**Hand-over note: roller fairlead for quad-bike winches**

The customer builds small electric winches for quad bikes and utility vehicles. They need a four-way roller fairlead to bolt in front of the drum, so that the cable can be pulled in from any side without sawing on steel. The spares trade will take it too. Volume is 50,000 a year. It is a cheap-to-middle product, and buyers compare prices.

**Fit**
- It goes on the vehicle's flat plate with two M10 or 3/8 in bolts at the usual 123.8 mm centres. Some plates are drilled closer, down to 118 mm. Nothing may stand behind the mounting face.
- Room: 165 mm along the bolt line, 100 mm across it and 60 mm out from the plate, bolt ends included.
- Mass: 1.0 kg at most.

**Cable and load**
- Steel cable, 4.8 mm, from a drum 80 mm wide.
- Full pull is 13.3 kN up to 30 degrees off straight, in any direction. Half of that applies up to 60 degrees and a third up to 90. Nothing may stay bent.
- The cable comes in at about 3 m/min under load.
- The opening must be at least 55 mm along the drum, but narrower than the drum, and at least 12 mm the other way. The user feeds the bare cable end through before fitting the hook.
- At every angle the cable should bear only on something that turns with it. It must not slip in between the rollers.

**Life**
- It stays outdoors in mud, rain and winter salt, and gets hosed down. The rollers must still turn after a soaking.
- Owners change worn rollers themselves with ordinary spanners.

**Maker**
The maker is a general metal-goods firm with machining, welding, presses and toolmaking, laser cutting, plastics moulding, tube work and a paint line. Castings, forgings, plating, heat treatment, rubber, bearings and fasteners come from regular suppliers.

# The design

Axes: x runs along the mounting bolts, y across them, z out from the plate. The origin is the middle of the opening on the mounting face.

**What the cable does to a roller**

1. **The design load is 6.9 kN on one roller.** A roller feels twice the cable tension times the sine of half the deflection: 2 × 13.3 × sin 15° = 6.9 kN. Half pull at 60 degrees gives 6.65 kN and a third at 90 gives 6.3 kN, so the 30-degree case governs. The cable wanders along the long rollers, so one end can take nearly all of it.

**Closing the corners of the opening**

2. **Two long rollers lie behind two short ones.** With all four in one plane, the short rollers would have to fit in the 14 mm between the long ones, which leaves no length for bearings. In two layers the short rollers cover the ends of the long ones. The axes are at z = 19.5 and 41 mm, so crossing rollers clear by 21.5 − 19.05 = 2.45 mm, about half the cable's thickness.

3. **The opening is 61 × 14 mm.** The short axles are 80 mm apart and the long ones 33 mm. Less the 19.05 mm roller, that leaves 60.95 and 13.95 mm.

**Rollers that turn under load and stay under 1 kg**

4. **Rollers are 19.05 × 2.7 mm S355 tube, chromed.** Rollers bored from solid bar to run straight on the bolts would bring the product to about 1.05 kg, with steel rubbing on steel. A 25.4 mm tube on M12 bolts would be stronger and kinder to the cable, but adds about 0.2 kg. With a central load on the long tube, bending is 6,900 × 50.8 / 4 / 500 mm³ = 175 MPa, against a yield of 355.

5. **Axles are M10 bolts, class 10.9.** Each bush's middle is 15.7 mm from the middle of its supporting plate. A central pull gives 3,450 × 15.7 / 98 mm³ = 550 MPa, against a yield of 940. An M8 bolt would see about 1,080 MPa.

6. **Each roller turns on two moulded PA6 bushes.** They are pressed into the tube and slide on the fixed bolt. At 3 m/min the roller makes 50 rpm, so the bore slides at only 1.6 m/min, slow enough to try a greased plain bearing. Mean pressure is 3,450 / (10 × 25) = 14 MPa, or 28 MPa with one bush carrying everything; that PA6 lasts under this isn't shown yet. Bronze bushes of this size would not swell in water, but would add about 0.14 kg and exceed the mass limit.

7. **The bush flange takes end thrust.** It is 2.5 mm thick and keeps the tube off the painted plate. End play is 1.2 mm in the bare frame, and a little less once coated.

**One frame that holds axles in two directions**

8. **The frame is a channel of 2.66 mm S500MC sheet.** Two ears on each flange hold the short axles. A low rail joins the ears. Its top is at 27.5 mm and the long rollers reach 29.0 mm, so a cable pulled 90 degrees up or down passes over the rail. The ears' inner edges and round tops stand 1 mm behind the short rollers' faces; with 2 mm more sheet they would stand proud, and the cable would rub on them. Only 3.25 mm is left round each axle hole, but the pull presses outward and towards the plate, where there is at least 5.3 mm. Were 4.5 kN, the most that one ear gets, to shear out along two lines of that length, the stress would be 4,500 / (2 × 5.3 × 2.66) = 160 MPa, against about 290. At the rail the ear is 29 mm wide, and the same pull bends it with 4,500 × 13.5 / 375 mm³ = 162 MPa, the peak in the corner aside.

9. **Two separate walls hold the long axles.** Folding them up from the window in the channel's back would save the welding. But I keep a 5 mm strip of the back on each side of the window, to hold the two feet in line. A wall folded from between those strips could be only 38 mm wide, and the long axle holes span 43.5 mm. So the walls are plates of the same sheet, with tenons in slits in the flanges and a tongue against each foot.

10. **One foot has a 10.5 mm round hole, the other a slot 11.5 mm wide with 7 mm of travel.** Together they cover 116.8 to 123.8 mm centres. The walls stop 0.5 mm short of the mounting face.

**Making 50,000 a year**

| Piece | Process | What it asks of the shape |
|---|---|---|
| Frame | Progressive die, then powder coat | One thickness; slits 3.2 mm wide, wider than the sheet is thick; notches where the bends end; axle holes 0.5 mm over the bolt to allow for coat and misalignment |
| Walls | Pierced and blanked in one stroke | 0.75 mm of play above and below each tenon, for the flange's swing |
| Rollers | Tube sawn, faced, bored at both ends, polished, plated | One seat size, so one bush serves all four |
| Bushes | Injection moulded, open-and-shut mould | Half a degree of draft, which the tube's seat follows; shank walls of about 2 mm |
| Bolts | Cold headed, thread rolled, hardened, zinc-flake coated | A short thread: a standard 26 mm thread would run under the bush |

Bought: four M10 nylon-insert lock nuts, 10 mm high. Bolts of 81 and 102 mm leave 4.0 and 4.7 mm beyond them.

**Order of assembly**

1. Fold one flange fully and leave the other part open. Set the walls in, close the open flange over their tenons, tack the tenons, weld each wall to its foot, and coat.
2. Press two bushes into each tube and grease the bores.
3. Fit the long rollers, then their bolts and nuts. They must go first: with bushes they are 80.8 mm long and cannot pass between the short rollers.
4. Fit the short rollers, bolts and nuts.
5. Run each nut up only until it seats, since more torque would draw the plates in and pinch the roller. Spin every roller.

**Check against the brief**

| Target | Verdict |
|---|---|
| M10 or 3/8 in bolts, 118 to 123.8 mm | Met: 10.5 mm hole and 11.5 mm slot, 116.8 to 123.8 mm |
| Nothing behind the mounting face | Met: the walls end 0.5 mm in front of it |
| 165 × 100 × 60 mm | Met: 150 × 87.4 × 50.5 mm, bolt ends included |
| 1.0 kg | Met: frame 0.23, walls 0.065, tubes 0.265, bushes 0.02, bolts 0.27, nuts 0.04; 0.89 kg in all |
| Opening 55 × 12 mm, narrower than the drum | Met: 60.95 × 13.95 mm |
| Cable cannot slip between rollers | Met: 2.45 mm gap, 4.8 mm cable |
| Cable bears only on rollers | Missed in the corners. A cable at the end of a long roller, pulled more than about 70 degrees up or down, gets in under the short roller and can rub an ear's inner edge. Below the axles the inner edges must follow the rollers' curve; whether the foot of the ear, then only about 24 mm wide at the rail, carries the pull has to be worked out. A steep diagonal pull can still run off a short roller's end onto a bolt head or nut. The 100 mm allowed across leaves only 6 mm more at each end, too little to cure that, so the customer must be asked before release for more room or a limit on such pulls |
| Nothing stays bent | Expected to miss in small spots; frame, walls and welds have to be worked out, then tested (below) |
| Turns after soaking | To be tested. I estimate 0.14 mm of bore play left when soaked, and almost none in the tightest bush. If that one binds, the bore must be moulded wider |
| Outdoor life | To be tested. The wall seams are sealed by powder coat only, and the rollers have no seals. Seams that rust in salt spray will need a sealer under the coat |
| Rollers changed with spanners | Met with ring spanners: heads and nuts are 16 mm across flats. The flange is 14.3 mm from a long bolt's axis, too close for most open-end jaws. A long roller needs the short ones out first |
| Low price | Not costed; to be worked out at 50,000 a year before the die is ordered |

**Weak spots I accept, save the first four**

- *Corner pulls.* With the cable at the end of a long roller, taken as a point load at one bush's middle, the bolt would see 5,620 × 15.7 / 98 = 900 MPa, beyond the 640 at which class 8.8 yields. The bolt flexes and moves the load towards the wall, so I estimate 520 to 580 MPa. A steep diagonal pull slides the cable along a short roller and brings about 4.5 kN to one ear, where the same sum gives 720 MPa. A pull test must prove both. The bolts are class 10.9, whose yield of 940 MPa covers both sums; they have a zinc-flake coat, as electroplating can make steel that hard brittle.
- *Frame.* In S355 I would expect local yielding where ear meets rail and under the washer at the slot, with a lasting set below 0.1 mm. The frame is therefore stamped from S500MC, though it springs back more in the die. Whether its yield of 500 MPa is enough has to be worked out, and until then I count both spots as a miss. The walls and their welds, which take up to about 5.6 kN at one end, have no sum yet either.
- *Steep stalls.* Full pull at 90 degrees puts 18.8 kN on a roller and will bend an axle. The brief allows only a third there, but the winch can pull harder. The customer must be asked to state the limit in the winch's manual.
- *Bush edges.* Peak pressure is far above the mean. The bushes bed in and are wear parts. How long they last stays open until rollers have been run under load, wet and muddy; if they wear too fast, the bush needs another material.
- *Cable life.* The roller is only four cable diameters across, a sharp bend for steel cable.
- *Mounting.* At 123.8 mm centres the opening sits 3.9 mm off the middle of the bolts. The round hole's axis is 8.5 mm from the roller's face, too close for a socket. That bolt is held with a spanner from the open end and tightened from behind the plate.

In the model that follows the ears' inner edges still run straight down below the axles. I hold back its release: the die can't be cut until ears and sheet are settled, and the pull test has yet to be run.

design.py (build123d, millimetres) builds the pieces and their assembly, and ends with product, the parts list, where each made piece names the folder of its shop programs. Its other words: bodies: what moves as one, the first standing still; joins: how the copies of a body hold; joints: a tree, each at 0 in the pose drawn; order: each copy with the way it comes from, and how far; show: about six seconds of the product at work; stands: false if it is held, hung or bolted down; mounted: what a wall, door or bench holds; set: formed after fitting; part_of: the larger machine; carries: the load of its use; yearly: how many are made in a year; spec: the ratings, loads, sizes and flows of such a product.

FILE: design.py
"""Four-way roller fairlead for a 3,000 lb ATV winch, lying on its back."""
from math import asin, atan2, ceil, cos, hypot, radians, sin, tan

from build123d import *


# Frame: x along it, y across it, z up from the mounting face
SHEET = 2.66  # 12 gauge
BEND_R = 4  # inside
LENGTH = 150
WIDTH = 67
SLOPE_FOOT = 8  # height at which the slope of an ear ends
EAR_X = 40  # axis of a short roller
EAR_Z = 41
EAR_R = 8.5  # keeps the edge of an ear behind the face of its roller
RAIL_TOP = 27.5
RAIL_R = 3
CORNER_R = 1.5  # in the corners of the punches
NOTCH_X = 49.5  # a notch runs through the bend of each flange
NOTCH_Z = 10.5
NOTCH_RUN = 5
NOTCH_R = 7
NOTCH_Y = 24  # how far in it cuts the back
WINDOW_Y = 19  # between window and notch a hidden strip of the back joins the feet
HOLE_PLAY = 0.5  # axle holes, on the diameter

# Mounting face: ATV winch pattern, two M10 or 3/8 in bolts at up to 123.8 (4 7/8 in)
MOUNT_PITCH = 123.8
MOUNT_X = -58
MOUNT_D = 10.5
SLOT_WIDE = 11.5
SLOT_TRAVEL = 7  # inward from the standard pitch

# Walls for the long rollers: a tongue stands against the foot, and the flanges are closed over the tenons.
SPAN = 82  # between the walls
WALL_TOP = 29.5
TONGUE = 15  # half its width
LONG_Y = 16.5  # axis of a long roller
LONG_Z = 19.5  # crossing rollers clear by half the cable's thickness
SLIT_WIDE = 3.2
SLIT_Z = 15
SLIT_HIGH = 9
SLIT_R = 0.5
TENON_PLAY = 0.75  # above and below, for the swing of the flange
TENON_SUNK = 0.5  # tenons and tongue end short of the outer faces

# Rollers
TUBE_D = 19.05  # 3/4 in drawn tube
TUBE_WALL = 2.7
TUBE_EDGE = 0.3
SEAT_D = 14.5  # at the mouth; it follows the draft of the bush
SEAT_DEEP = 26
SEAT_LEAD = 0.5

# Bushes: pressed into the tube, greased, and trapped by the frame; they turn on the plain shank of the bolt
BUSH_FLANGE = 2.5
BUSH_SHANK = 25
BUSH_TIGHT = 0.1
BUSH_PLAY = 0.45  # at the waist of the bore, before pressing in, plating and swelling in the wet; the draft each way leaves the bolt room to flex
BUSH_LEAD = 0.4
BUSH_ROOT = 0.4  # under the flange
DRAFT = 0.5  # degrees
END_PLAY = 1.2  # of a roller in the bare frame

# Axles: M10 bolts, threaded only beyond the bushes. A lock nut is run up until it just seats, and is not torqued
AXLE_D = 10
PITCH = 1.5
FLATS = 16  # heads as ISO 4014, nuts ISO 10511
HEAD_HIGH = 6.4
NUT_HIGH = 10
TAIL = 4  # at least, beyond the nut
TIP_EDGE = 0.9
HEAD_ROOT = 0.4
HEX_LAND = 7.7  # radius of the face inside the turned-off corners

BEND_OUT = BEND_R + SHEET
INSIDE = WIDTH - 2 * SHEET  # between the flanges
WALL_X = SPAN / 2 + SHEET  # outer face of a wall
SLOT_ENDS = (MOUNT_X + MOUNT_PITCH - SLOT_TRAVEL, MOUNT_X + MOUNT_PITCH)
SLIT_AT = (WALL_X - SHEET / 2, SLIT_Z + SLIT_HIGH / 2)
SHORT_TUBE, LONG_TUBE = [gap - 2 * BUSH_FLANGE - END_PLAY for gap in (INSIDE, SPAN)]
GRIPS = (WIDTH, 2 * WALL_X)  # from head to nut
SHORT_BOLT, LONG_BOLT = [ceil(grip + NUT_HIGH + TAIL) for grip in GRIPS]
SHORT_PLAIN, LONG_PLAIN = [grip - PITCH / 2 for grip in GRIPS]  # the thread begins inside the last plate
TUBE_BORE = TUBE_D - 2 * TUBE_WALL
TAPER = tan(radians(DRAFT))
BUSH_WAIST = (BUSH_FLANGE - BUSH_SHANK) / 2  # where the two pins of the mould meet
UP = (Align.CENTER, Align.CENTER, Align.MIN)

# Right halves of the stamped edges, as (across, up, corner radius), from the bottom to the middle
EAR_IN = EAR_X - EAR_R
EAR_RUN, EAR_RISE = LENGTH / 2 - EAR_X, EAR_Z - SLOPE_FOOT
SLOPE = atan2(EAR_RISE, EAR_RUN) + asin(EAR_R / hypot(EAR_RISE, EAR_RUN))
EAR_EDGE = [(LENGTH / 2, SLOPE_FOOT, CORNER_R), (EAR_IN, SLOPE_FOOT + (LENGTH / 2 - EAR_IN) * tan(SLOPE), EAR_R)]
RAIL_EDGE = [(EAR_IN, RAIL_TOP, RAIL_R)]
NOTCH_EDGE = [(NOTCH_X, BEND_OUT, 0), (NOTCH_X - NOTCH_RUN, NOTCH_Z, NOTCH_R)]
WALL_SIDE, TENON_END = INSIDE / 2, WIDTH / 2 - TENON_SUNK
TENON_LOW, TENON_TOP = SLIT_Z + TENON_PLAY, SLIT_Z + SLIT_HIGH - TENON_PLAY
TENON_EDGE = [(WALL_SIDE, TENON_LOW, SLIT_R), (TENON_END, TENON_LOW, CORNER_R), (TENON_END, TENON_TOP, CORNER_R), (WALL_SIDE, TENON_TOP, SLIT_R)]
TONGUE_EDGE = [(TONGUE, TENON_SUNK, CORNER_R), (TONGUE, SHEET, SLIT_R)]
WALL_EDGE = [*TONGUE_EDGE, (NOTCH_Y, SHEET, CORNER_R), (WALL_SIDE, NOTCH_Z, RAIL_R), *TENON_EDGE, (WALL_SIDE, WALL_TOP, RAIL_R)]


def both_sides(edge, centre=0):
    return edge + [(2 * centre - u, v, radius) for u, v, radius in edge[::-1]]


def rounded(points):
    """A polygon whose corners have the given radii."""
    with BuildSketch() as shape:
        Polygon(*[(u, v) for u, v, _ in points], align=None)
        for u, v, radius in points:
            if radius:
                fillet(shape.vertices().sort_by_distance((u, v, 0))[0], radius)
    return shape.sketch


def make_frame():
    top = EAR_Z + EAR_R
    with BuildPart() as frame:
        # the channel
        with BuildSketch(Plane.YZ):
            add(rounded(both_sides([(WIDTH / 2, 0, BEND_OUT), (WIDTH / 2, top, 0), (INSIDE / 2, top, 0), (INSIDE / 2, SHEET, BEND_R)])))
        extrude(amount=LENGTH / 2, both=True)
        # two ears and two slits on each flange
        with BuildSketch(Plane.XZ):
            add(rounded(both_sides([(LENGTH / 2, 0, 0), *EAR_EDGE, *RAIL_EDGE])))
            with Locations((-EAR_X, EAR_Z), (EAR_X, EAR_Z)):
                Circle((AXLE_D + HOLE_PLAY) / 2, mode=Mode.SUBTRACT)
            with Locations((-SLIT_AT[0], SLIT_AT[1]), SLIT_AT):
                RectangleRounded(SLIT_WIDE, SLIT_HIGH, SLIT_R, mode=Mode.SUBTRACT)
        extrude(amount=WIDTH / 2, both=True, mode=Mode.INTERSECT)
        # the notch in each flange
        with BuildSketch(Plane.XZ.offset(WIDTH / 2), Plane.XZ.offset(BEND_OUT - WIDTH / 2)):
            add(rounded(both_sides([(NOTCH_X, 0, 0), *NOTCH_EDGE])))
        extrude(amount=-BEND_OUT, mode=Mode.SUBTRACT)
        # the notches in the back, the cable window, the mounting hole and the slot
        with BuildSketch():
            with Locations((0, NOTCH_Y + BEND_OUT / 2), (0, -NOTCH_Y - BEND_OUT / 2)):
                RectangleRounded(2 * NOTCH_X, BEND_OUT, CORNER_R)
            RectangleRounded(2 * WALL_X, 2 * WINDOW_Y, CORNER_R)
            with Locations((MOUNT_X, 0)):
                Circle(MOUNT_D / 2)
            with Locations((sum(SLOT_ENDS) / 2, 0)):
                SlotCenterToCenter(SLOT_TRAVEL, SLOT_WIDE)
        extrude(amount=SHEET, mode=Mode.SUBTRACT)
    return frame.part


def make_wall():
    with BuildPart() as wall:
        with BuildSketch(Plane.YZ):
            add(rounded(both_sides(WALL_EDGE)))
            with Locations((-LONG_Y, LONG_Z), (LONG_Y, LONG_Z)):
                Circle((AXLE_D + HOLE_PLAY) / 2, mode=Mode.SUBTRACT)
        extrude(amount=SHEET)
    return wall.part


def make_roller(length):
    """A tube, its bore trued at each end to seat a bush."""
    seat = SEAT_D / 2
    with BuildPart() as roller:
        Cylinder(TUBE_D / 2, length)
        chamfer(roller.edges().filter_by(GeomType.CIRCLE), TUBE_EDGE)
        Hole(TUBE_BORE / 2)
        with BuildSketch(Plane.XZ * Pos(0, length / 2)):
            Polygon((0, -SEAT_DEEP), (seat - SEAT_DEEP * TAPER, -SEAT_DEEP), (seat - SEAT_LEAD * TAPER, -SEAT_LEAD), (seat + SEAT_LEAD, 0), (0, 0), align=None)
        revolve(axis=Axis.Z, mode=Mode.SUBTRACT)
        mirror(about=Plane.XY, mode=Mode.INTERSECT)
    return roller.part


def make_short_roller():
    return make_roller(SHORT_TUBE)


def make_long_roller():
    return make_roller(LONG_TUBE)


def make_bush():
    """The flange stands on z = 0, and the shank points down into the tube."""
    seat, waist = (SEAT_D + BUSH_TIGHT) / 2, (AXLE_D + BUSH_PLAY) / 2
    mouth = waist + (BUSH_FLANGE - BUSH_WAIST) * TAPER
    with BuildPart() as bush:
        with BuildSketch(Plane.XZ):
            Polygon((waist, BUSH_WAIST), (mouth, -BUSH_SHANK), (seat - BUSH_SHANK * TAPER, -BUSH_SHANK), (seat, 0),
                    (TUBE_D / 2, 0), (TUBE_D / 2 - BUSH_FLANGE * TAPER, BUSH_FLANGE), (mouth, BUSH_FLANGE), align=None)
        revolve(axis=Axis.Z)
        rims = bush.edges().filter_by(GeomType.CIRCLE).group_by(Axis.Z)
        chamfer([*rims[0], rims[-1].sort_by(SortBy.RADIUS)[0]], BUSH_LEAD)
        fillet(bush.edges().sort_by_distance((0, seat, 0))[0], BUSH_ROOT)
    return bush.part


def hexagon(height):
    """A hexagon on z = 0, its corners turned off at 30 degrees."""
    with BuildPart() as body:
        with BuildSketch():
            RegularPolygon(FLATS / 2, 6, major_radius=False)
        extrude(amount=height)
        rim = HEX_LAND + height / tan(radians(30))
        Cone(rim, HEX_LAND, height, align=UP, mode=Mode.INTERSECT)
        Cone(HEX_LAND, rim, height, align=UP, mode=Mode.INTERSECT)
    return body.part


def make_bolt(length):
    with BuildPart() as bolt:
        add(hexagon(HEAD_HIGH))
        with BuildSketch():
            Circle(AXLE_D / 2)
        extrude(amount=-length)
        chamfer(bolt.edges().sort_by(Axis.Z)[0], TIP_EDGE)
        fillet(bolt.edges().sort_by_distance((0, AXLE_D / 2, 0))[0], HEAD_ROOT)
    return bolt.part


def make_short_bolt():
    return make_bolt(SHORT_BOLT)


def make_long_bolt():
    return make_bolt(LONG_BOLT)


def make_lock_nut():
    """One solid, with a recess where the nylon ring shows"""
    with BuildPart() as nut:
        add(hexagon(0.7 * NUT_HIGH))
        Cylinder(HEX_LAND, NUT_HIGH, align=UP)
        fillet(nut.edges().sort_by(Axis.Z)[-1], 0.12 * AXLE_D)  # the rim, rolled over the ring
        with Locations((0, 0, NUT_HIGH)):
            CounterBoreHole(AXLE_D / 2, 0.6 * AXLE_D, 0.08 * AXLE_D)
    return nut.part


def ends(length):
    """The two ends of a tube, each looking outward."""
    return Pos(0, 0, length / 2), Rot(180, 0, 0) * Pos(0, 0, length / 2)


# Each axle's own z points from its nut to its head
SHORT_AXLES = [Location((x, 0, EAR_Z), (-90, 0, 0)) for x in (-EAR_X, EAR_X)]
LONG_AXLES = [Location((0, y, LONG_Z), (0, -90, 0)) for y in (-LONG_Y, LONG_Y)]

if __name__ == "__main__":
    wall, bush, nut = make_wall(), make_bush(), make_lock_nut()
    short_roller, long_roller = make_short_roller(), make_long_roller()
    short_bolt, long_bolt = make_short_bolt(), make_long_bolt()
    assembly = Compound(children=[
        Location() * make_frame(),  # Frame-1
        *[Pos(x, 0, 0) * wall for x in (-WALL_X, SPAN / 2)],  # Wall
        *[axle * long_roller for axle in LONG_AXLES],  # Long roller
        *[axle * short_roller for axle in SHORT_AXLES],  # Short roller
        *[axle * end * bush for axle in LONG_AXLES for end in ends(LONG_TUBE)],  # Bush
        *[axle * end * bush for axle in SHORT_AXLES for end in ends(SHORT_TUBE)],  # Bush
        *[axle * ends(2 * WALL_X)[0] * Rot(0, 0, 30) * long_bolt for axle in LONG_AXLES],  # Long bolt
        *[axle * ends(WIDTH)[0] * short_bolt for axle in SHORT_AXLES],  # Short bolt
        *[axle * ends(2 * WALL_X)[1] * Rot(0, 0, 30) * nut for axle in LONG_AXLES],  # Lock nut M10
        *[axle * ends(WIDTH)[1] * Rot(0, 0, 30) * nut for axle in SHORT_AXLES],  # Lock nut M10
    ])


def bolt_entry(folder, length, plain):
    return {"folder": folder, "material": "bolt steel 23MnB4", "finish": "zinc steel",  # class 10.9, zinc flake
            "threads": [{"male": True, "d": AXLE_D, "pitch": PITCH, "from": [0, 0, -plain], "to": [0, 0, -length]}]}


def roller_set(kind, n):
    """A tube, its two bushes and its nut."""
    place = n + (2 if kind == "Short" else 0)
    return [f"{kind} roller-{n}", f"Bush-{2 * place - 1}", f"Bush-{2 * place}", f"Lock nut M10-{place}"]


def fitting(kind, n, head_side):
    """Bush a roller, lower it into the frame, bolt it."""
    tube, head_bush, nut_bush, lock_nut = roller_set(kind, n)
    nut_side = [-v for v in head_side]
    return [
        {"group": f"{kind} {n}", "steps": [
            {"put": [tube]}, {"put": [head_bush], "from": head_side, "travel": 30}, {"put": [nut_bush], "from": nut_side, "travel": 30}]},
        {"put": [f"@{kind} {n}"], "from": [0, 0, 1], "travel": 50},
        {"put": [f"{kind} bolt-{n}"], "from": head_side, "travel": LONG_BOLT + 35},
        {"put": [lock_nut], "from": nut_side, "travel": 35},
    ]


ROLLERS = {  # name as mounted: kind, number, a point on the axis, the side of the bolt's head
    "lower roller": ("Long", 1, [0, -LONG_Y, LONG_Z], [-1, 0, 0]),
    "upper roller": ("Long", 2, [0, LONG_Y, LONG_Z], [-1, 0, 0]),
    "left roller": ("Short", 1, [-EAR_X, 0, EAR_Z], [0, 1, 0]),
    "right roller": ("Short", 2, [EAR_X, 0, EAR_Z], [0, 1, 0]),
}
CABLE = 13300  # newtons, 3,000 lb
HALF_WRAP = radians(30 / 2)  # the full pull is rated to 30 degrees off straight, half of it to 60, a third to 90
ROLLER_LOAD = round(2 * CABLE * sin(HALF_WRAP), -2)

product = {
    "name": "Winch roller fairlead",
    "yearly": 50000,
    "pieces": {
        "Frame": {"folder": "frame", "material": "structural steel S500MC", "finish": "black paint", "set": True},  # powder coat
        "Wall": {"folder": "wall", "material": "structural steel S500MC", "finish": "black paint"},  # powder coat
        "Short roller": {"folder": "short_roller", "material": "structural steel S355", "finish": "chrome"},
        "Long roller": {"folder": "long_roller", "material": "structural steel S355", "finish": "chrome"},
        "Bush": {"folder": "bush", "material": "PA6", "finish": "black plastic"},
        "Short bolt": bolt_entry("short_bolt", SHORT_BOLT, SHORT_PLAIN),
        "Long bolt": bolt_entry("long_bolt", LONG_BOLT, LONG_PLAIN),
        "Lock nut M10": {"bought": "nylon-insert lock nut ISO 10511 M10, 10 high", "material": "cold-heading steel C10C", "finish": "zinc steel",
                         "inside": "#24405c plastic",  # only the ring is nylon, and the thread below it is steel
                         "threads": [{"male": False, "d": AXLE_D, "pitch": PITCH, "from": [0, 0, 0], "to": [0, 0, 0.9 * NUT_HIGH]}]},
    },
    "bodies": {"frame": ["Frame-1"], **{name: roller_set(kind, n)[:3] for name, (kind, n, *_) in ROLLERS.items()}},
    "joins": [
        *[[f"Wall-{n}", "Frame-1", "weld"] for n in (1, 2)],  # MAG: a fillet of 2.5 along the foot, a tack at each tenon; no beads drawn
        *[[bush, roller_set(kind, n)[0], "press"] for kind, n, *_ in ROLLERS.values() for bush in roller_set(kind, n)[1:3]],
    ],
    "joints": [{"name": name, "type": "hinge", "on": "frame", "moves": name, "at": at, "axis": way} for name, (_, _, at, way) in ROLLERS.items()],
    "order": [
        {"put": ["Frame-1"]},
        {"put": ["Wall-1", "Wall-2"], "path": [[0, SHEET - TENON_SUNK + 0.1, 0], [0, 0, 55]]},  # the far flange is closed on them; welded, then coated
        *[step for kind, n, _, way in ROLLERS.values() for step in fitting(kind, n, way)],
    ],
    "show": [
        {"move": {"upper roller": 720, "left roller": -720}, "seconds": 3, "steady": True},
        {"move": {"lower roller": 720, "right roller": -720}, "seconds": 3, "steady": True},
    ],
    "carries": [  # one roller at a time
        *[{"on": [f"Short roller-{n}"], "newtons": ROLLER_LOAD, "way": [side * cos(HALF_WRAP), 0, -sin(HALF_WRAP)]} for n, side in ((1, -1), (2, 1))],
        *[{"on": [f"Long roller-{n}"], "newtons": ROLLER_LOAD, "way": [0, side * cos(HALF_WRAP), -sin(HALF_WRAP)]} for n, side in ((1, -1), (2, 1))],
    ],
    "stands": False,
    "mounted": ["Frame-1"],  # by two bolts with washers, through the hole and the slot only
    "part_of": "ATV winch",
    "spec": {"size": [LENGTH, None, EAR_Z + TUBE_D / 2], "mates": [["Frame-1", f"holes {MOUNT_PITCH}"]]},
}
